**Background**

Garden centres and gift shops want a wind spinner for flower beds: a red three-engined airplane on a ground stake. It turns its nose into the wind while its three propellers spin. Buyers get it by post, put it together themselves and leave it out all year.

**Goals**

- Span between 400 and 550 mm, to be seen across a garden.
- Propellers spin and the airplane swings in a breeze of 3 m/s. It turns all the way round without a stop.
- The nose settles within 15° of the wind.
- The lowest blade passes at least 400 mm above the soil, over bedding plants.
- The buyer assembles it with common hand tools and can take the airplane off again for cleaning.

**Constraints**

- 3,000 a year.
- No packed piece longer than 350 mm.
- Under 450 g without packaging.
- It goes into firm garden soil by hand, with a push of up to 150 N.
- In gusts of 20 m/s from any side it stays upright in firm soil and nothing bends for good.
- A 20 N upward pull must not take the airplane off its stake.
- Blades keep at least 3 mm from the airframe and from each other through a whole turn.
- Rain, frost and sun all year; no water may stand in the swivel.
- The maker is a small sheet-metal shop. It has no moulding or casting, and any press tools must be small and simple.
- Registration letters are a later option and not part of this work.

# The design

**What the wind asks**

A 20 m/s gust has a pressure of 0.5 × 1.2 × 20² = 240 Pa. A fuselage about 300 mm long and 40 mm deep on average shows 0.012 m² from the side, so it takes 240 × 0.012 × 1.2 = 3.5 N. I use 4.5 N, to cover engines and propellers, acting 15 mm above the wing root. One wing of 0.0104 m² can take 240 × 0.0104 × 0.8 = 2 N up or down, about 105 mm out.

Hollow bodies need forming tools the shop lacks, and they fill a box. I build the airplane from flat profiles: one upright sheet for fuselage and fin, with wings, tailplane halves and nacelles folded from the same sheet. It is 0.8 mm galvanised DX51D. The pieces cut from it weigh about 254 g, so 1.0 mm would add 63 g and break the mass limit. Aluminium is lighter, but I want to weld a stainless pin and stainless axle seats to the sheets.

**A stake that fits the box**

The stake is 585 mm long, so it must split. Each half is 304 stainless tube, 8 × 0.5 mm. With 84 mm in the soil, the gust acts on a lever of 534 mm: 4.5 × 534 / 20.8 mm³ = 116 MPa, against a yield of about 210. A 6 × 0.5 tube would see 219 MPa and yield.

The joint is an M5 stud and socket with collars that butt. The gust's moment there is 4.5 × 327 = 1,470 N mm. On a plain M5 stud the 3.9 mm neck behind the thread would take 253 MPa and yield. I put a plain pilot, 5.45 mm thick and 7 mm long, ahead of the thread; it carries the bending at 93 MPa. A nylon patch on the thread keeps the joint shut.

A smooth tube would turn in the soil as the buyer screws the upper half on. A fork of 2.5 mm stainless wire, with legs 64 mm apart, is welded across the tube. Its crossbar stops the stake at depth. It is an anchor, not a tread: 10 N of soil on one leg already gives 10 × 32 / 1.53 = 209 MPa beside the weld.

**Turning into the wind**

A 3.9 mm stainless pin, welded into a slot in the fuselage's keel, stands in a blind brass cup at the top of the stake. The metals differ so they don't gall. The pin's end is crowned to R8 and rubs close to the axis; a flat end would rub at about 1.3 mm radius, 0.15 × 3.4 N × 1.3 = 0.7 N mm. The cup is 24 mm deep with 0.1 mm of play, so the airplane rocks by only a quarter of a degree. A hole in the floor, beside the point where the crown bears, drains it, and another in the tube just above the stud lets the water out.

The airplane must stay on, yet come off for cleaning. A clip or cross pin would be a loose piece to lose. Instead each wing's root flange ends in a hook that reaches 1.3 mm under the cup's 12 mm flange, with 0.7 mm of end play. The wings go on sideways after the pin is in; with the wings off, the pin lifts out.

Where the stake meets the airplane is a compromise. At mid-chord the centre of mass lies, by my estimate, 1.3 mm behind the pin, and the bore hardly rubs. Nearly 70% of the fuselage's side area lies behind the pin, but spinning propellers ahead of it pull the other way. Moving the stake 10 mm forward would help the nose point true, but raises the weight's tipping moment, and the bore friction with it, nearly ninefold. I want it to swing in light air, so the stake stays and a tall fin does the work.

A fin reaching 55 mm above the wing root would leave the nose up to 20° off in a light wind. This one reaches 89 mm, and most of what it gains stands above the nose propeller's wake. With the low fin, side area times distance behind the pin is 10,300 × 41 = 422,000 mm³. The tall one adds 1,560 × 166 = 259,000, which makes it 1.61 times as much. The swivel carries 9% more weight, so I expect 20 × 1.09 / 1.61 = 14°. The propellers' pull, left out here, makes the gain larger.

The taller fin adds 9.8 g, 166 mm behind the pin, or 1,630 g mm. Two 2.5 mm steel plates on the sides of the nose cowl balance it, so the bore rubs no harder: with their rivets they weigh 19.8 g and sit 84.5 mm ahead of the pin, or 1,670 g mm.

**Three propellers that start easily**

Each propeller has six blades, 79 mm across, in 0.6 mm stainless. With its hub it weighs about 15 g. A plain bush on a 3 mm axle would drag at 0.2 × 0.15 N × 1.5 = 0.045 N mm, nearly all of the 0.05 N mm I expect at 2 m/s. It would also wear at the thousands of turns a minute these blades reach. I use a shielded 623 ball bearing, with an estimated drag of 0.02 to 0.04 N mm. Rubbing seals would cost too much torque.

The blades are twisted 15°. At 25° or more they would start more readily, but also push harder sideways ahead of the swivel.

The hub holds the propeller by a spread skirt and the bearing by retaining compound. An M3 × 18 screw clamps washer, inner ring and a 5 mm sleeve against a lock nut, which sits in a window in the sheet. The sleeve stands 5 mm proud of the cowl and sets the blades' clearance.

**Making it at 3,000 a year**

- Sheets are laser cut, and all but the flat fuselage and nose weights are folded at one 0.8 mm radius. They are then phosphated and powder coated red. Pin and sleeves are welded in first; riveting follows, so the laps are coated too. Holes and slots allow for the 80 µm coat.
- Propellers, 9,000 a year, justify a blanking tool and a small twisting die. Round roots and narrow necks suit both.
- Hub, cup, stud, socket and tip are turned. The pin is drawn rod with one end turned.
- Tubes and sleeves are sawn from stock sizes, and the fork is bent twice.
- Bearings, screws, washers, nuts and rivets are bought.

**Order of assembly**

The shop welds tip, socket and fork to the lower tube and the stud to the upper one, then presses the cup in. Each nacelle slides over its wing's leading edge and takes one blind rivet. The tailplane halves get two solid rivets, as a blind riveter has no room under them. Two longer ones hold the nose weights. Propellers are staked to empty hubs before the bearings go in, then each goes on its axle. The buyer pushes the lower half in, screws on the upper half, greases the cup, drops the fuselage in and fixes both wings with two M3 screws. The rear one takes a straight driver, the front one a key.

**Check against the brief**

- Span: met, 487 mm.
- Longest packed piece: met, 311 mm, the upper stake with stud and cup.
- Mass: met as drawn, 419 g plus about 10 g of paint. The thicker fork, flange strips and hub caps named below must fit in the 21 g left.
- Lowest blade: met, about 459 mm above the soil.
- Starting at 3 m/s: to be tested. I estimate that both motions begin near 2 m/s.
- Full turn: met; the hooks run round a round flange.
- Nose within 15°: to be tested. I estimate 5° off in a fresh wind and up to 14° in a light one.
- Blade clearance: met, 3.6 mm to the cowl; the hub's lip has 3.2 mm. The propeller discs are 10 mm apart seen from the front.
- 150 N push: the lower half alone bears it, as it buckles at π² × 193,000 × 83.2 / (2 × 291)² = 468 N. The whole stake pushed from its top would buckle near 116 N, so the lower half must go in first. The fork is at about its yield with 10 N on a leg. Its wire must grow to 3 mm, where the same soil gives 14.4 × 32 / 2.65 = 174 MPa. That fork, and whether 150 N sinks the stake to its crossbar, are to be tested in firm soil.
- Gust: the stake is met at 116 MPa, or about 130 with the wind on the tube itself, against 210. The wing's flange around its screws is weaker; I estimate 4.6 N against the gust's 2 N, to be tested. That is only about 2 N at the very tip, so a knock there bends the root. This stays open: each flange needs a stiffening strip along its screws, notched to clear the swivel pin and still to be sized.
- Upright in firm soil: to be tested. Loose soil may let it lean.
- 20 N pull: to be tested; I estimate 70 N.
- Hand tools and removal: met, two screws.
- Weather: drains are in place; whether the cup still lets water out once greased, and the coat on the cut edges, are to be tested. Against the sun, the powder must be an outdoor polyester. The bearings' shields don't keep rain out: each hub needs a cap and water-resistant grease, and the drag must then be measured.

design.py (build123d, millimetres) builds the pieces and their assembly, and ends with product, the parts list, where each made piece names the folder of its shop programs. Its other words: bodies: what moves as one, the first standing still; joins: how the copies of a body hold; joints: a tree, each at 0 in the pose drawn; holds_by: the pair that keeps a setting, or hand, or load; order: each copy with the way it comes from, and how far; show: about six seconds of the product at work; stands: false if it is held, hung or bolted down; mounted: what a wall, door or bench holds; set: formed after fitting; digs: goes into the ground; yearly: how many are made in a year; spec: the ratings, loads, sizes and flows of such a product.

FILE: design.py
"""Airplane wind spinner: a three-engined plane of sheet steel that swivels on a ground stake."""
from math import cos, radians, sin, sqrt, tan

from build123d import *


# Airframe, without its lettering. Outlines are corners (a, b, radius); y runs aft from a datum in the wing root.
SHEET, BEND_R, RELIEF = 0.8, 0.8, 1
SCREW_HOLE, RIVET_HOLE, TAIL_HOLE = 3.4, 3.5, 3.3  # with room for the coat
WING_Z = 603  # top of the wing root over the stake's tip; heights on the fuselage count from it
SWIVEL_Y = -6  # the stake meets the wing root at mid-chord, just ahead of the centre of mass

NOSE_Y, NOSE_Z, NOSE_WINDOW = -111.5, 4, 14
NOSE_WEIGHT_Y, NOSE_WEIGHT_L, NOSE_WEIGHT_H, NOSE_WEIGHT_T = -90.5, 19, 26, 2.5  # a plate on each side of the cowl balances the fin
NOSE_RIVETS = [(NOSE_WEIGHT_Y, NOSE_Z - 7), (NOSE_WEIGHT_Y, NOSE_Z + 7)]
NOSE_STACK = SHEET + 2 * NOSE_WEIGHT_T
FUSELAGE = [(NOSE_Y, 15, 2), (-104, 15, 6), (-98, 19, 10), (-79, 19.5, 1), (-78, 16.5, 0.5), (-62, 20.5, 80), (-43.5, 22.5, 3),
            (-36, 30, 15), (-10, 34, 120), (55, 34.5, 1400), (132, 29.3, 8), (150, 78, 20), (186.5, 90, 2.5), (175, 9, 8),
            (45, -6.5, 500), (-42, -16.5, 200), (-79, -9, 0.5), (-80, -11.5, 1), (-98, -11, 10), (-104, -7, 6), (NOSE_Y, -7, 2)]
COCKPIT = [[(-42.5, 19, 0.5), (-40, 23.5, 0.5), (-39.5, 19, 0.5)],
           [(-38, 19, 0.5), (-38, 24, 1), (-33.5, 26, 0.5), (-33.5, 19, 0.5)],
           [(-32, 19.5, 0.5), (-32, 26, 0.5), (-25.5, 26.5, 1), (-26.5, 19.5, 1)]]

WING_DROOP, WING_FRONT, WING_BACK, WING_FLANGE = 7.5, -42.5, 32, 10
WING = [(88, -37, 500), (233, -35, 26), (247.5, -24, 11), (241.5, -9, 8), (92, 10.5, 5), (88.5, 21, 0.8), (76, 11.5, 2), (17, 14, 30)]
KEEL_Z = -15  # under the wing, flanges and belly reach down beside the swivel pin
WING_ROOT = [(WING_BACK, -11, 5), (5, KEEL_Z, 10), (-17, KEEL_Z, 5), (-26, -WING_FLANGE, 5), (WING_FRONT, -WING_FLANGE, 2)]
WING_SCREWS = [(-16, -10), (25, -7)]  # one low enough for key and socket, one behind the trailing edge for a straight driver

TAIL_Z, TAIL_RISE, TAIL_FRONT, TAIL_BACK, TAIL_FLANGE = 25, 4, 136, 168, 10
TAIL = [(25, TAIL_FRONT, 55), (55, 157, 10), (51.5, 169, 6)]
TAIL_ROOT = [(TAIL_BACK, -TAIL_FLANGE, 2), (TAIL_FRONT, -TAIL_FLANGE, 2)]
TAIL_RIVETS = [(145, -5.5), (160, -5.5)]

# Nacelle: heights count from the wing's top face.
NACELLE_AT, NACELLE_Y, NACELLE_Z, NACELLE_WINDOW = 87, -58, -9, 12
FINGER_Y, SLOT = -18, 1.4
SLOT_Y, NOTCH_Y = -34.5, -34  # the nacelle's slot crosses a notch in the wing, so it can't turn on its rivet
NACELLE = [(NACELLE_Y, 1, 2), (-52, 4.5, 8), (-42, 5, 1), (-41, 2.5, 0.5), (-34, 4, 20), (FINGER_Y, 4, 1), (FINGER_Y, SLOT - SHEET, 0.5),
           (SLOT_Y, SLOT - SHEET, 0), (SLOT_Y, -SHEET, 0), (20, -SHEET, 1), (10, -8, 20), (-9, -17, 30), (-39, -15.5, 1),
           (-41, -18.5, 2), (NACELLE_Y, -18.5, 3)]  # its front, ahead of the wing
TAB_Y, TAB_W, TAB_L, TAB_HOLE_AT = 2, 14, 13.5, 7.5  # the flange under the wing

# Axle seat: a sleeve in the bar ahead of the nut's window
SEAT_BAR, WINDOW_L, WELD_GAP = 2.5, 7, 0.1
SLEEVE_D, SLEEVE_WALL, SLEEVE_L, SLEEVE_PROUD = 5, 0.8, 8.5, 5

# Propeller and hub: z runs forward from the bearing's rear face.
BLADES, BLADE_T = 6, 0.6
PITCH = 15  # a fine twist keeps the side force ahead of the swivel small
NECK_AT, ROOT_R, TWIST_TO, PADDLE_W = 10, 3, 17, 8.6
PADDLE = [(37, 13.5, 6.5), (40, 0, 25)]
NECK_W = 2 * (NECK_AT * tan(radians(180 / BLADES)) - ROOT_R)
BEARING_BORE, BEARING_D, BEARING_W = 3, 10, 4  # ball bearing 623
RING_D, RING_H, HUB_D, HUB_CHAMFER = 14, 2, 11.6, 0.2
SEAT_D, HUB_WEB, HUB_BORE = BEARING_D + 0.02, 0.8, 6.4  # the outer ring slips in against the web, on retaining compound
SKIRT_D, STAKED_D, STAKED_H = 8, 9, 0.4  # behind the web, spread over the propeller before the bearing goes in
PROPELLER_HOLE = SKIRT_D + 0.1

# Stake.
STAKE_L, JOINT_Z, TUBE_D, TUBE_WALL = 585, 291, 8, 0.5
TUBE_BORE = TUBE_D - 2 * TUBE_WALL
COLLAR_L, CHAMFER = 4.5, 0.3
SPIGOT_D, SPIGOT_L = TUBE_BORE - WELD_GAP, 4
STUD_D, STUD_PITCH, STUD_L, STUD_CHAMFER, UNDERCUT_D, UNDERCUT_L = 5, 0.8, 15, 0.5, 3.9, 1.6  # M5 coupling
PILOT_BORE, PILOT_L, PILOT_R = 5.5, 7, 0.4  # a plain pilot ahead of the thread takes the stake's bending
PILOT_D, COUNTERBORE_L = PILOT_BORE - 0.05, PILOT_L + 0.5
STUD_SPIGOT_L, DRAIN_D = 6, 1.5
DRAIN_AT = STUD_SPIGOT_L + 0.5  # rain leaves the upper tube just over the stud
TIP_L = 5  # the rounded end is a separate plug
UPPER_L, LOWER_L = STAKE_L - JOINT_Z - COLLAR_L, JOINT_Z - COLLAR_L - TIP_L
WIRE_D, FORK_W, FORK_H, FORK_R, FORK_Z = 2.5, 64, 81, 6, 85
FORK_Y = -(TUBE_D + WIRE_D) / 2

# Swivel: a pin, welded into the keel, stands on its crown in a greased cup; the wings' hooks keep it in
BUSH_BORE, BUSH_SEAT, SEAT_L, FLANGE_D, BUSH_FLANGE = 4, 7.1, 10, 12, 1.5
BUSH_D, LAND_L, LEAD_L, BODY_D = BUSH_SEAT + 0.05, 8, 1, 6.4  # only the land under the flange is pressed into the reamed tube
PIN_D, PIN_L, PIN_TOP, CROWN_R, POINT_D, POINT_L = BUSH_BORE - 0.1, 36, -4.5, 8, 2.4, 1.2
CROWN_H = CROWN_R - sqrt(CROWN_R**2 - (POINT_D / 2)**2)
PIN_Z = WING_Z + PIN_TOP - PIN_L
BORE_L = STAKE_L + BUSH_FLANGE - PIN_Z
FLOOR_T, DRILLED_D, UNREAMED_L, WEEP_D, WEEP_AT = 2, BUSH_BORE - 0.2, 0.5, 1.2, 1.2  # the cup drains through its floor, beside the crown
BUSH_L = BORE_L + FLOOR_T
NOTCH_W, NOTCH_Z = 8, PIN_TOP + 0.5  # the wing flanges clear the pin and its welds
HOOK_GAP, HOOK_W = 0.7, 4  # to tube and flange; under the flange it is the swivel's end play
STACK = 3 * SHEET

# Standard parts: ISO metric M3, ISO 15983 blind rivets, and solid rivets.
M3, NUT_AF, WASHER_D, WASHER_BORE, WASHER_T = 3, 5.5, 7, 3.2, 0.5
AXLE_SCREW_L, WING_SCREW_L = 18, 8
RIVET_D, RIVET_L = 3.2, 6
TAIL_RIVET_D = 3  # solid, set between two 8 mm snaps: a blind riveter has no room under the tailplanes

UP = (Align.CENTER, Align.CENTER, Align.MIN)
DOWN = (Align.CENTER, Align.CENTER, Align.MAX)


def outline(corners):
    """A face with rounded corners."""
    with BuildSketch() as face:
        with BuildLine():
            FilletPolyline([c[:2] for c in corners], radius=[c[2] for c in corners], close=True)
        make_face()
    return face.sketch


def setback(angle):
    """From the sharp outer corner of a bend to the start of its radius."""
    return (BEND_R + SHEET) * tan(radians(angle / 2))


def folded(upright, panel, angle):
    """An upright face (y, z) with a panel (x, y) bent toward +x; the origin is their sharp outer corner."""
    with BuildPart() as piece:
        with BuildSketch(Plane.XY.rotated((0, angle - 90, 0))):
            add(panel)
        extrude(amount=-SHEET)
        root = piece.faces().sort_by(Axis.X)[0]
        revolve(root, Axis((BEND_R + SHEET, 0, -setback(angle)), (0, -1, 0)), angle)
        with BuildSketch(Plane.YZ):
            add(upright)
        extrude(amount=SHEET)
    return piece.part


def axle_seat(y, z, height):
    """The window for the axle's nut, and the gap for the sleeve in the bar ahead of it."""
    with BuildSketch() as seat:
        with Locations((y + SEAT_BAR + WINDOW_L / 2, z)):
            RectangleRounded(WINDOW_L, height, 1.5)
        with Locations((y, z)):
            Rectangle(2 * SEAT_BAR + 2, SLEEVE_D + WELD_GAP)
    return seat.sketch


def pin_slot(width, top, radius):
    left, right = SWIVEL_Y - width / 2, SWIVEL_Y + width / 2
    return outline([(left, KEEL_Z - 1, 0), (right, KEEL_Z - 1, 0), (right, top, radius), (left, top, radius)])


def hook():
    """Reaches under the bush's flange from behind."""
    tip, throat, top = SWIVEL_Y + TUBE_D / 2 + HOOK_GAP, SWIVEL_Y + FLANGE_D / 2 + HOOK_GAP, STAKE_L - WING_Z - HOOK_GAP
    return outline([(throat, -WING_FLANGE, 0), (throat, top, 0.5), (tip, top, 0.5), (tip, top - HOOK_W, 1),
                    (throat + HOOK_W, top - HOOK_W, 3), (throat + 2 * HOOK_W, -WING_FLANGE, 0)])


def flange(lower_edge, angle):
    back, front, top = lower_edge[0][0], lower_edge[-1][0], -setback(angle)
    return outline([(front, top, 0), (back, top, 0), *lower_edge])


def fuselage_side():
    with BuildSketch() as side:
        add(outline(FUSELAGE))
        add(flange(WING_ROOT, 90))
        add(pin_slot(PIN_D + WELD_GAP, PIN_TOP, 0), mode=Mode.SUBTRACT)
        add(axle_seat(NOSE_Y, NOSE_Z, NOSE_WINDOW), mode=Mode.SUBTRACT)
        for window in COCKPIT:
            add(outline(window), mode=Mode.SUBTRACT)
        with Locations(*WING_SCREWS):
            Circle(SCREW_HOLE / 2, mode=Mode.SUBTRACT)
        with Locations(*NOSE_RIVETS):
            Circle(TAIL_HOLE / 2, mode=Mode.SUBTRACT)
        with Locations((0, TAIL_Z)), Locations(*TAIL_RIVETS):
            Circle(TAIL_HOLE / 2, mode=Mode.SUBTRACT)
    return side.sketch


def make_fuselage():
    with BuildPart() as fuselage:
        with BuildSketch(Plane.YZ):
            add(fuselage_side())
        extrude(amount=SHEET / 2, both=True)
    return fuselage.part


def make_nose_weight():
    with BuildPart() as weight:
        with BuildSketch(Plane.YZ):
            with Locations((NOSE_WEIGHT_Y, NOSE_Z)):
                RectangleRounded(NOSE_WEIGHT_L, NOSE_WEIGHT_H, 3)
            with Locations(*NOSE_RIVETS):
                Circle(TAIL_HOLE / 2, mode=Mode.SUBTRACT)
        extrude(amount=NOSE_WEIGHT_T)
    return weight.part


def wing_faces():
    angle = 90 + WING_DROOP
    with BuildSketch() as root:
        add(flange(WING_ROOT, angle))
        add(hook())
        add(pin_slot(NOTCH_W, NOTCH_Z, 1.5), mode=Mode.SUBTRACT)
        with Locations(*WING_SCREWS):
            Circle(SCREW_HOLE / 2, mode=Mode.SUBTRACT)
    with BuildSketch() as plan:
        add(outline([(setback(angle), WING_FRONT, 0), *WING, (setback(angle), WING_BACK, 0)]))
        with Locations((NACELLE_AT - TAB_HOLE_AT, TAB_Y)):
            Circle(RIVET_HOLE / 2, mode=Mode.SUBTRACT)
        with Locations((NACELLE_AT, NOTCH_Y)):
            Rectangle(SLOT, NOTCH_Y - WING_FRONT, align=(Align.CENTER, Align.MAX), mode=Mode.SUBTRACT)
    return root.sketch, plan.sketch, angle


def tailplane_faces():
    angle = 90 - TAIL_RISE
    with BuildSketch() as root:
        add(flange(TAIL_ROOT, angle))
        with Locations(*TAIL_RIVETS):
            Circle(TAIL_HOLE / 2, mode=Mode.SUBTRACT)
    return root.sketch, outline([(setback(angle), TAIL_FRONT, 0), *TAIL, (setback(angle), TAIL_BACK, 0)]), angle


def nacelle_faces():
    """Both faces about the flange's corner, which lies one sheet under the wing's top."""
    with BuildSketch() as side:
        with Locations((0, SHEET)):
            add(outline(NACELLE))
            add(axle_seat(NACELLE_Y, NACELLE_Z, NACELLE_WINDOW), mode=Mode.SUBTRACT)
        with Locations((TAB_Y, 0)):
            Rectangle(TAB_W + RELIEF, 2 * setback(90), mode=Mode.SUBTRACT)
            with GridLocations(TAB_W + RELIEF, 0, 2, 1):
                SlotCenterToCenter(2 * setback(90) + RELIEF, RELIEF, rotation=90, mode=Mode.SUBTRACT)
    with BuildSketch() as tab:
        front, back = TAB_Y - TAB_W / 2, TAB_Y + TAB_W / 2
        add(outline([(setback(90), front, 0), (TAB_L, front, 3), (TAB_L, back, 3), (setback(90), back, 0)]))
        with Locations((TAB_HOLE_AT + SHEET / 2, TAB_Y)):
            Circle(RIVET_HOLE / 2, mode=Mode.SUBTRACT)
    return side.sketch, tab.sketch, 90


def make_right_wing():
    return folded(*wing_faces())


def make_left_wing():
    return mirror(make_right_wing(), Plane.YZ)


def make_right_tailplane():
    return folded(*tailplane_faces())


def make_left_tailplane():
    return mirror(make_right_tailplane(), Plane.YZ)


def make_left_nacelle():
    return folded(*nacelle_faces())


def make_right_nacelle():
    return mirror(make_left_nacelle(), Plane.YZ)


def ring(outside, bore, length):
    with BuildPart() as piece:
        Cylinder(outside / 2, length, align=UP)
        Hole(bore / 2)
    return piece.part


def make_axle_sleeve():
    return ring(SLEEVE_D, SLEEVE_D - 2 * SLEEVE_WALL, SLEEVE_L)


def propeller_disc():
    with BuildSketch() as disc:
        RegularPolygon(NECK_AT, BLADES, major_radius=False, rotation=180 / BLADES)
        with PolarLocations(NECK_AT / cos(radians(180 / BLADES)), BLADES, 180 / BLADES):
            Circle(ROOT_R, mode=Mode.SUBTRACT)
        Circle(PROPELLER_HOLE / 2, mode=Mode.SUBTRACT)
    return disc.sketch


def paddle():
    half = [(TWIST_TO, PADDLE_W / 2, 0), PADDLE[0]]
    return outline([*half, PADDLE[1], *[(r, -w, corner) for r, w, corner in half[::-1]]])


def neck_sections():
    """Radius, width and twist along a blade's neck."""
    return [(NECK_AT + (TWIST_TO - NECK_AT) * s, NECK_W + (PADDLE_W - NECK_W) * s**2, PITCH * s) for s in (0, 0.5, 1)]


def make_propeller():
    # The blades' rims stand along the axis, as the die trims them
    with BuildPart() as blade:
        for r, width, twist in neck_sections():
            y, z, skin = width / 2 * cos(radians(twist)), width / 2 * sin(radians(twist)), BLADE_T / 2 / cos(radians(twist))
            with BuildSketch(Plane.YZ.offset(r)):
                Polygon((-y, z - skin), (y, -z - skin), (y, skin - z), (-y, z + skin), align=None)
        loft()
        with BuildSketch(Plane((0, 0, -skin)).rotated((-PITCH, 0, 0))):
            add(paddle())
        extrude(amount=2 * skin, dir=(0, 0, 1))
    with BuildPart() as propeller:
        extrude(propeller_disc(), amount=BLADE_T / 2, both=True)
        with PolarLocations(0, BLADES):
            add(blade.part)
    return propeller.part


def make_hub(staked=True):
    with BuildPart() as hub:
        Cylinder(HUB_D / 2, BEARING_W, align=UP)
        with Locations((0, 0, -HUB_WEB)):
            Cylinder(RING_D / 2, RING_H, align=UP)
            Cylinder(SKIRT_D / 2, BLADE_T, align=DOWN)
        outside = STAKED_D if staked else SKIRT_D
        with Locations((0, 0, -HUB_WEB - BLADE_T)):
            Cylinder(outside / 2, STAKED_H * (STAKED_D**2 - HUB_BORE**2) / (outside**2 - HUB_BORE**2), align=DOWN)
        Hole(HUB_BORE / 2)
        Cylinder(SEAT_D / 2, BEARING_W, align=UP, mode=Mode.SUBTRACT)
        rims = hub.edges().filter_by(GeomType.CIRCLE)
        chamfer([*rims.group_by(Axis.Z)[-1], rims.group_by(SortBy.RADIUS)[-1].sort_by(Axis.Z)[-1]], HUB_CHAMFER)
    return hub.part


def make_upper_tube():
    with BuildPart() as tube:
        add(ring(TUBE_D, TUBE_BORE, UPPER_L))
        with Locations((0, 0, UPPER_L)):
            Hole(BUSH_SEAT / 2, depth=SEAT_L)
        with BuildSketch(Plane.XZ), Locations((0, DRAIN_AT)):
            Circle(DRAIN_D / 2)
        extrude(amount=-TUBE_D, mode=Mode.SUBTRACT)
    return tube.part


def make_lower_tube():
    return ring(TUBE_D, TUBE_BORE, LOWER_L)


def coupling_half(length):
    """A collar on z = 0 with the spigot that enters its tube."""
    with BuildPart() as half:
        Cylinder(TUBE_D / 2, COLLAR_L, align=UP)
        Cylinder(SPIGOT_D / 2, length, align=UP)
        ends = half.edges().filter_by(GeomType.CIRCLE).sort_by(Axis.Z)
        chamfer([ends[0], ends[-1]], CHAMFER)
    return half.part


def make_stud():
    with BuildPart() as stud:
        with Locations((0, 0, -PILOT_L - UNDERCUT_L)):
            Cylinder(STUD_D / 2, STUD_L - PILOT_L - UNDERCUT_L, align=DOWN)
        chamfer(stud.edges().filter_by(GeomType.CIRCLE), STUD_CHAMFER)
        Cylinder(UNDERCUT_D / 2, PILOT_L + UNDERCUT_L, align=DOWN)
        Cylinder(PILOT_D / 2, PILOT_L, align=DOWN)
        add(coupling_half(COLLAR_L + STUD_SPIGOT_L))
        fillet(stud.edges().filter_by_position(Axis.Z, -0.01, 0.01).sort_by(SortBy.RADIUS)[0], PILOT_R)
    return stud.part


def make_socket():
    with BuildPart() as socket:
        add(coupling_half(STUD_L))
        Hole(STUD_D / 2)
        Hole(PILOT_BORE / 2, depth=COUNTERBORE_L)
        chamfer(socket.edges().group_by(Axis.Z)[0].sort_by(SortBy.RADIUS)[0], PILOT_R)
    return socket.part


def make_tip():
    """A dome under z = 0 that closes the lower tube."""
    with BuildPart() as tip:
        Cylinder(SPIGOT_D / 2, SPIGOT_L, align=UP)
        chamfer(tip.edges().sort_by(Axis.Z)[-1], CHAMFER)
        Cylinder(TUBE_D / 2, TIP_L - TUBE_D / 2, align=DOWN)
        with Locations((0, 0, TUBE_D / 2 - TIP_L)):
            Sphere(TUBE_D / 2, arc_size2=0, align=DOWN)
    return tip.part


def make_fork():
    with BuildPart() as fork:
        with BuildLine(Plane.XZ) as path:
            FilletPolyline((-FORK_W / 2, -FORK_H), (-FORK_W / 2, 0), (FORK_W / 2, 0), (FORK_W / 2, -FORK_H), radius=FORK_R)
        with BuildSketch(Plane(origin=(-FORK_W / 2, 0, -FORK_H))):
            Circle(WIRE_D / 2)
        sweep(path=path.line)
        chamfer(fork.edges().group_by(Axis.Z)[0], CHAMFER)
    return fork.part


def make_bush():
    """A blind cup; the flange stands on z = 0, the end of the upper tube."""
    floor, bottom = BUSH_FLANGE - BORE_L, BUSH_FLANGE - BUSH_L
    with BuildPart() as bush:
        with BuildSketch(Plane.XZ):
            Polygon((0, bottom), (BODY_D / 2, bottom), (BODY_D / 2, -LAND_L - LEAD_L), (BUSH_D / 2, -LAND_L), (BUSH_D / 2, 0),
                    (FLANGE_D / 2, 0), (FLANGE_D / 2, BUSH_FLANGE), (0, BUSH_FLANGE), align=None)
        revolve(axis=Axis.Z)
        with Locations((0, 0, BUSH_FLANGE)):
            Hole(DRILLED_D / 2, depth=BORE_L)
            Hole(BUSH_BORE / 2, depth=BORE_L - UNREAMED_L)
        rims = bush.edges().filter_by(GeomType.CIRCLE).group_by(Axis.Z)
        chamfer([*rims[0], *rims[-1]], CHAMFER)
        with Locations((0, WEEP_AT, floor)):
            Cylinder(WEEP_D / 2, FLOOR_T, align=DOWN, mode=Mode.SUBTRACT)
    return bush.part


def make_swivel_pin():
    """Drawn rod with a crowned point on z = 0."""
    with BuildPart() as pin:
        with BuildSketch(Plane.XZ):
            with BuildLine():
                RadiusArc((0, 0), (POINT_D / 2, CROWN_H), -CROWN_R)
                Polyline((POINT_D / 2, CROWN_H), (PIN_D / 2, POINT_L), (PIN_D / 2, PIN_L), (0, PIN_L), (0, 0))
            make_face()
        revolve(axis=Axis.Z)
    return pin.part


# Standard parts
def make_axle_screw():
    with BuildPart() as screw:
        Cylinder(2.8, 2.4, align=UP)
        fillet(screw.edges().sort_by(Axis.Z)[-1], 1.3)
        with BuildSketch(Plane.XY.offset(2.4)):
            Rectangle(3, 0.7)
            Rectangle(0.7, 3)
        extrude(amount=-1.5, mode=Mode.SUBTRACT)
        Cylinder(M3 / 2, AXLE_SCREW_L, align=DOWN)
    return screw.part


def make_wing_screw():
    with BuildPart() as screw:
        Cylinder(2.85, 1.65, align=UP)
        fillet(screw.edges().sort_by(Axis.Z)[-1], 1.4)
        with BuildSketch(Plane.XY.offset(1.65)):
            RegularPolygon(1, 6, major_radius=False)
        extrude(amount=-1.1, mode=Mode.SUBTRACT)
        Cylinder(M3 / 2, WING_SCREW_L, align=DOWN)
    return screw.part


def make_lock_nut():
    with BuildPart() as nut:
        with BuildSketch():
            RegularPolygon(NUT_AF / 2, 6, major_radius=False)
        extrude(amount=2.4)
        Cylinder(2.6, 4, align=UP)
        fillet(nut.edges().sort_by(Axis.Z)[-1], 0.5)
        Hole(M3 / 2)
    return nut.part


def make_blind_rivet():
    """A blind rivet as set, its head on z = 0."""
    with BuildPart() as rivet:
        Cylinder(3.2, 1, align=UP)
        fillet(rivet.edges().sort_by(Axis.Z)[-1], 0.8)
        Cylinder(RIVET_D / 2, RIVET_L, align=DOWN)
        with Locations((0, 0, -2 * SHEET)):
            Cylinder(2.2, 1.5, align=DOWN)
        Hole(1, depth=2)
    return rivet.part


def make_tail_rivet(stack=STACK):
    """A solid rivet as set, through the stack of sheets under z = 0."""
    with BuildPart() as rivet:
        with BuildSketch(Plane.XZ):
            with BuildLine():
                TangentArc((0, 1.8), (2.65, 0), tangent=(1, 0))
                Polyline((2.65, 0), (TAIL_RIVET_D / 2, 0), (TAIL_RIVET_D / 2, -stack / 2), (0, -stack / 2), (0, 1.8))
            make_face()
        revolve(axis=Axis.Z)
        mirror(about=Plane.XY.offset(-stack / 2))
    return rivet.part

def make_outer_ring():
    with BuildPart() as outer:
        add(ring(BEARING_D, 8.4, BEARING_W))
        with Locations((0, 0, 0.3)):
            add(ring(BEARING_D, 5.4, BEARING_W - 0.6))
    return outer.part


def make_inner_ring():
    return ring(5.2, BEARING_BORE, BEARING_W)


# Places
ROOT = Pos(0, -SWIVEL_Y, WING_Z)
RIGHT_WING, LEFT_WING = (ROOT * Pos(side * SHEET / 2, 0, 0) for side in (1, -1))
RIGHT_TOP, LEFT_TOP = RIGHT_WING * Rot(0, WING_DROOP, 0), LEFT_WING * Rot(0, -WING_DROOP, 0)
FORWARD, RIGHTWARD, LEFTWARD = Rot(90, 0, 0), Rot(0, 90, 0), Rot(0, -90, 0)
ENGINES = {"nose": ROOT * Pos(0, NOSE_Y - SLEEVE_PROUD, NOSE_Z) * FORWARD,
           "left": LEFT_TOP * Pos(-NACELLE_AT, NACELLE_Y - SLEEVE_PROUD, NACELLE_Z) * FORWARD,
           "right": RIGHT_TOP * Pos(NACELLE_AT, NACELLE_Y - SLEEVE_PROUD, NACELLE_Z) * FORWARD}
BLADE_TURNS = (25, 10, 10)

if __name__ == "__main__":
    axles, propeller, hub, nut = ENGINES.values(), make_propeller(), make_hub(), make_lock_nut()
    assembly = Compound(children=[
        Pos(0, 0, TIP_L) * make_lower_tube(),  # Lower tube-1
        Pos(0, 0, TIP_L) * make_tip(),  # Tip-1
        Pos(0, FORK_Y, FORK_Z) * make_fork(),  # Fork-1
        Pos(0, 0, JOINT_Z) * Rot(180, 0, 0) * make_socket(),  # Socket-1
        Pos(0, 0, JOINT_Z) * make_stud(),  # Stud-1
        Pos(0, 0, JOINT_Z + COLLAR_L) * make_upper_tube(),  # Upper tube-1
        Pos(0, 0, STAKE_L) * make_bush(),  # Bush-1
        Pos(0, 0, PIN_Z) * make_swivel_pin(),  # Swivel pin-1
        ROOT * make_fuselage(),  # Fuselage-1
        LEFT_WING * make_left_wing(),  # Left wing-1
        RIGHT_WING * make_right_wing(),  # Right wing-1
        LEFT_WING * Pos(0, 0, TAIL_Z) * make_left_tailplane(),  # Left tailplane-1
        RIGHT_WING * Pos(0, 0, TAIL_Z) * make_right_tailplane(),  # Right tailplane-1
        LEFT_TOP * Pos(-NACELLE_AT - SHEET / 2, 0, -SHEET) * make_left_nacelle(),  # Left nacelle-1
        RIGHT_TOP * Pos(NACELLE_AT + SHEET / 2, 0, -SHEET) * make_right_nacelle(),  # Right nacelle-1
        LEFT_TOP * Pos(TAB_HOLE_AT - NACELLE_AT, TAB_Y, 0) * make_blind_rivet(),  # Nacelle rivet-1
        RIGHT_TOP * Pos(NACELLE_AT - TAB_HOLE_AT, TAB_Y, 0) * make_blind_rivet(),  # Nacelle rivet-2
        *[ROOT * Pos(STACK / 2, y, TAIL_Z + z) * RIGHTWARD * make_tail_rivet() for y, z in TAIL_RIVETS],  # Tail rivet
        LEFT_WING * Pos(-NOSE_WEIGHT_T, 0, 0) * make_nose_weight(),  # Nose weight-1
        RIGHT_WING * make_nose_weight(),  # Nose weight-2
        *[ROOT * Pos(NOSE_STACK / 2, y, z) * RIGHTWARD * make_tail_rivet(NOSE_STACK) for y, z in NOSE_RIVETS],  # Nose rivet
        *[ROOT * Pos(STACK / 2, y, z) * RIGHTWARD * make_wing_screw() for y, z in WING_SCREWS],  # Wing screw
        *[ROOT * Pos(-STACK / 2, y, z) * LEFTWARD * nut for y, z in WING_SCREWS],  # Wing nut
        *[at * Pos(0, 0, -SLEEVE_L) * make_axle_sleeve() for at in axles],  # Axle sleeve
        *[at * Pos(0, 0, -HUB_WEB - BLADE_T / 2) * Rot(0, 0, turn) * propeller for at, turn in zip(axles, BLADE_TURNS)],  # Propeller
        *[at * hub for at in axles],  # Hub
        *[at * make_outer_ring() for at in axles],  # Bearing outer ring
        *[at * make_inner_ring() for at in axles],  # Bearing inner ring
        *[at * Pos(0, 0, BEARING_W) * ring(WASHER_D, WASHER_BORE, WASHER_T) for at in axles],  # Axle washer
        *[at * Pos(0, 0, BEARING_W + WASHER_T) * make_axle_screw() for at in axles],  # Axle screw
        *[at * Pos(0, 0, -SLEEVE_L) * Rot(180, 0, 0) * nut for at in axles],  # Axle nut
    ])

STAINLESS, GALVANISED, RED = "stainless steel 304", "galvanised steel DX51D", "#d42a26 paint"
TRIO = (1, 2, 3)
ABOVE, BELOW, AHEAD, BEHIND, LEFT, RIGHT = [0, 0, 1], [0, 0, -1], [0, -1, 0], [0, 1, 0], [-1, 0, 0], [1, 0, 0]


def made(name, material, finish, **more):
    return {name: {"folder": name.lower().replace(" ", "_"), "material": material, "finish": finish, **more}}


def copies(name, numbers=TRIO):
    return [f"{name}-{n}" for n in numbers]


def put(names, way, travel):
    return {"put": names if isinstance(names, list) else [names], "from": way, "travel": travel}


def group(name, first, *steps):
    return {"group": name, "steps": [{"put": [first]}, *steps]}


def rotor_group(n):
    """The propeller is staked to the empty hub; the bearing goes in last."""
    return group(f"rotor {n}", f"Hub-{n}", put(f"Propeller-{n}", BEHIND, 15), put([f"Bearing outer ring-{n}", f"Bearing inner ring-{n}"], AHEAD, 10))


def engine_steps(n):
    return [put(f"Axle nut-{n}", RIGHT, 10), put(f"@rotor {n}", AHEAD, 15), put(f"Axle washer-{n}", AHEAD, 5), put(f"Axle screw-{n}", AHEAD, 20)]


def wing_group(side, n):
    lean = sin(radians(WING_DROOP)) * (1 if side == "Right" else -1)
    return group(f"{side} wing", f"{side} nacelle-1", put(f"Axle sleeve-{n + 1}", AHEAD, 10), put(f"{side} wing-1", BEHIND, 70),
                 put(f"Nacelle rivet-{n}", [lean, 0, cos(radians(WING_DROOP))], 10), *engine_steps(n + 1))


product = {
    "name": "Airplane wind spinner",
    "yearly": 3000,
    "pieces": {
        # The red pieces are powder coated after welding and before riveting, so the laps are coated too.
        **made("Fuselage", GALVANISED, RED), **made("Nose weight", GALVANISED, RED),
        **made("Left wing", GALVANISED, RED), **made("Right wing", GALVANISED, RED),
        **made("Left tailplane", GALVANISED, RED), **made("Right tailplane", GALVANISED, RED),
        **made("Left nacelle", GALVANISED, RED), **made("Right nacelle", GALVANISED, RED),
        **made("Axle sleeve", STAINLESS, RED),
        **made("Propeller", STAINLESS, "stainless steel"),
        **made("Hub", STAINLESS, "stainless steel", set=True),
        **made("Swivel pin", STAINLESS, "stainless steel"), **made("Bush", "brass C360", "brass"),
        **made("Upper tube", STAINLESS, "stainless steel"), **made("Lower tube", STAINLESS, "stainless steel"),
        **made("Stud", STAINLESS, "stainless steel",  # a nylon locking patch on its thread keeps the joint shut
               threads=[{"male": True, "d": STUD_D, "pitch": STUD_PITCH, "from": [0, 0, -PILOT_L - UNDERCUT_L], "to": [0, 0, -STUD_L]}]),
        **made("Socket", STAINLESS, "stainless steel",
               threads=[{"male": False, "d": STUD_D, "pitch": STUD_PITCH, "from": [0, 0, COUNTERBORE_L], "to": [0, 0, STUD_L]}]),
        **made("Tip", STAINLESS, "stainless steel"), **made("Fork", STAINLESS, "stainless steel"),
        **{name: {"bought": size, "material": STAINLESS, "finish": "stainless steel"} for name, size in {
            "Axle screw": f"ISO7045 M3x{AXLE_SCREW_L}", "Axle washer": "ISO7089 M3", "Axle nut": "ISO10511 M3",
            "Wing screw": f"ISO7380 M3x{WING_SCREW_L}", "Wing nut": "ISO10511 M3",
        }.items()},
        **{name: {"bought": "BEARING 623", "material": "stainless steel 420", "finish": "stainless steel"}
           for name in ("Bearing outer ring", "Bearing inner ring")},
        # The rivets come with red heads.
        "Nacelle rivet": {"bought": f"blind rivet {RIVET_D} x {RIVET_L}, ISO 15983", "material": STAINLESS, "finish": RED, "grams": 0.5, "set": True},
        "Tail rivet": {"bought": f"RIVET {TAIL_RIVET_D}x{STACK:.1f}", "material": STAINLESS, "finish": RED},
        "Nose rivet": {"bought": f"RIVET {TAIL_RIVET_D}x{NOSE_STACK:.1f}", "material": STAINLESS, "finish": RED},
    },
    "bodies": {
        "stake": ["Lower tube-1", "Tip-1", "Fork-1", "Socket-1", "Stud-1", "Upper tube-1", "Bush-1"],
        "plane": ["Swivel pin-1", "Fuselage-1",
                  *[f"{side} {name}-1" for side in ("Left", "Right") for name in ("wing", "tailplane", "nacelle")],
                  *[c for name in ("Nose weight", "Nose rivet", "Nacelle rivet", "Tail rivet", "Wing screw", "Wing nut") for c in copies(name, (1, 2))],
                  *[c for name in ("Axle sleeve", "Bearing inner ring", "Axle washer", "Axle screw", "Axle nut") for c in copies(name)]],
        **{f"{where} propeller": [f"Propeller-{n}", f"Hub-{n}", f"Bearing outer ring-{n}"] for n, where in zip(TRIO, ENGINES)},
    },
    "joins": [
        # Laser welds at the tubes' ends, which keep the heat off the socket's bore; TIG with filler at fork, sleeves and pin.
        # The sheet's zinc is ground off at the seams.
        *[[name, "Lower tube-1", "weld"] for name in ("Tip-1", "Socket-1", "Fork-1")], ["Stud-1", "Upper tube-1", "weld"],
        *[[sleeve, seat, "weld"] for sleeve, seat in zip(copies("Axle sleeve"), ("Fuselage-1", "Left nacelle-1", "Right nacelle-1"))],
        ["Swivel pin-1", "Fuselage-1", "weld"], ["Bush-1", "Upper tube-1", "press"],
        *[[f"Bearing outer ring-{n}", f"Hub-{n}", "glue"] for n in TRIO],
        *[[f"Hub-{n}", f"Propeller-{n}", "stake"] for n in TRIO],
    ],
    "joints": [
        # All four turn all round, and the wind drives them.
        {"name": "swivel", "type": "hinge", "on": "stake", "moves": "plane", "at": [0, 0, STAKE_L], "axis": ABOVE, "holds_by": "load"},
        *[{"name": f"{where} spin", "type": "hinge", "on": "plane", "moves": f"{where} propeller", "at": list(at.position), "axis": BEHIND,
           "holds_by": "load"} for where, at in ENGINES.items()],
    ],
    "order": [
        group("lower stake", "Lower tube-1", put("Tip-1", BELOW, 10), put("Socket-1", ABOVE, 10), put("Fork-1", AHEAD, 10)),
        group("upper stake", "Upper tube-1", put("Stud-1", BELOW, 10), put("Bush-1", ABOVE, 30)),
        *[rotor_group(n) for n in TRIO], wing_group("Left", 1), wing_group("Right", 2),
        group("body", "Fuselage-1", put("Axle sleeve-1", AHEAD, 10), put("Swivel pin-1", BELOW, 15),
              put("Left tailplane-1", LEFT, 10), put("Right tailplane-1", RIGHT, 10), put(copies("Tail rivet", (1, 2)), RIGHT, 10),
              put("Nose weight-1", LEFT, 10), put("Nose weight-2", RIGHT, 10), put(copies("Nose rivet", (1, 2)), RIGHT, 10), *engine_steps(1)),
        {"put": ["@lower stake"]}, put("@upper stake", ABOVE, 20), put("@body", ABOVE, 30),
        put("@Left wing", LEFT, 10), put("@Right wing", RIGHT, 10),
        put(copies("Wing screw", (1, 2)), RIGHT, 10), put(copies("Wing nut", (1, 2)), LEFT, 8),
    ],
    "show": [{"move": {"swivel": swing, **{f"{where} spin": spun for where in ENGINES}}, "seconds": 2, "steady": True}
             for swing, spun in ((130, 720), (-45, 1440), (0, 2160))],
    # No wall holds it: the soil grips tip, lower tube and fork up to the crossbar
    "stands": False, "mounted": ["Lower tube-1"], "digs": ["Tip-1", "Lower tube-1", "Fork-1"],
    "spec": {"size": [490, None, None], "grams": 419,
             "loads": [{"on": "Fuselage-1", "newtons": 4.5, "way": RIGHT, "at": [0, 50, WING_Z + 15]},  # a side gust of 20 m/s
                       {"on": "Right wing-1", "newtons": 2, "way": BELOW, "at": [105, -8, WING_Z - 14]},  # the same gust on one wing
                       {"on": "Fuselage-1", "newtons": 20, "way": ABOVE, "at": [0, 0, WING_Z + 30]},  # lifted by the plane
                       {"on": "Upper tube-1", "newtons": 150, "way": BELOW, "at": [0, 0, STAKE_L]},  # pushed into the soil
                       # The fork is an anchor, not a tread: firm garden soil pushes on a leg as the tube goes in.
                       {"on": "Fork-1", "newtons": 10, "way": ABOVE, "at": [FORK_W / 2, FORK_Y, FORK_Z - FORK_H]}]},
}
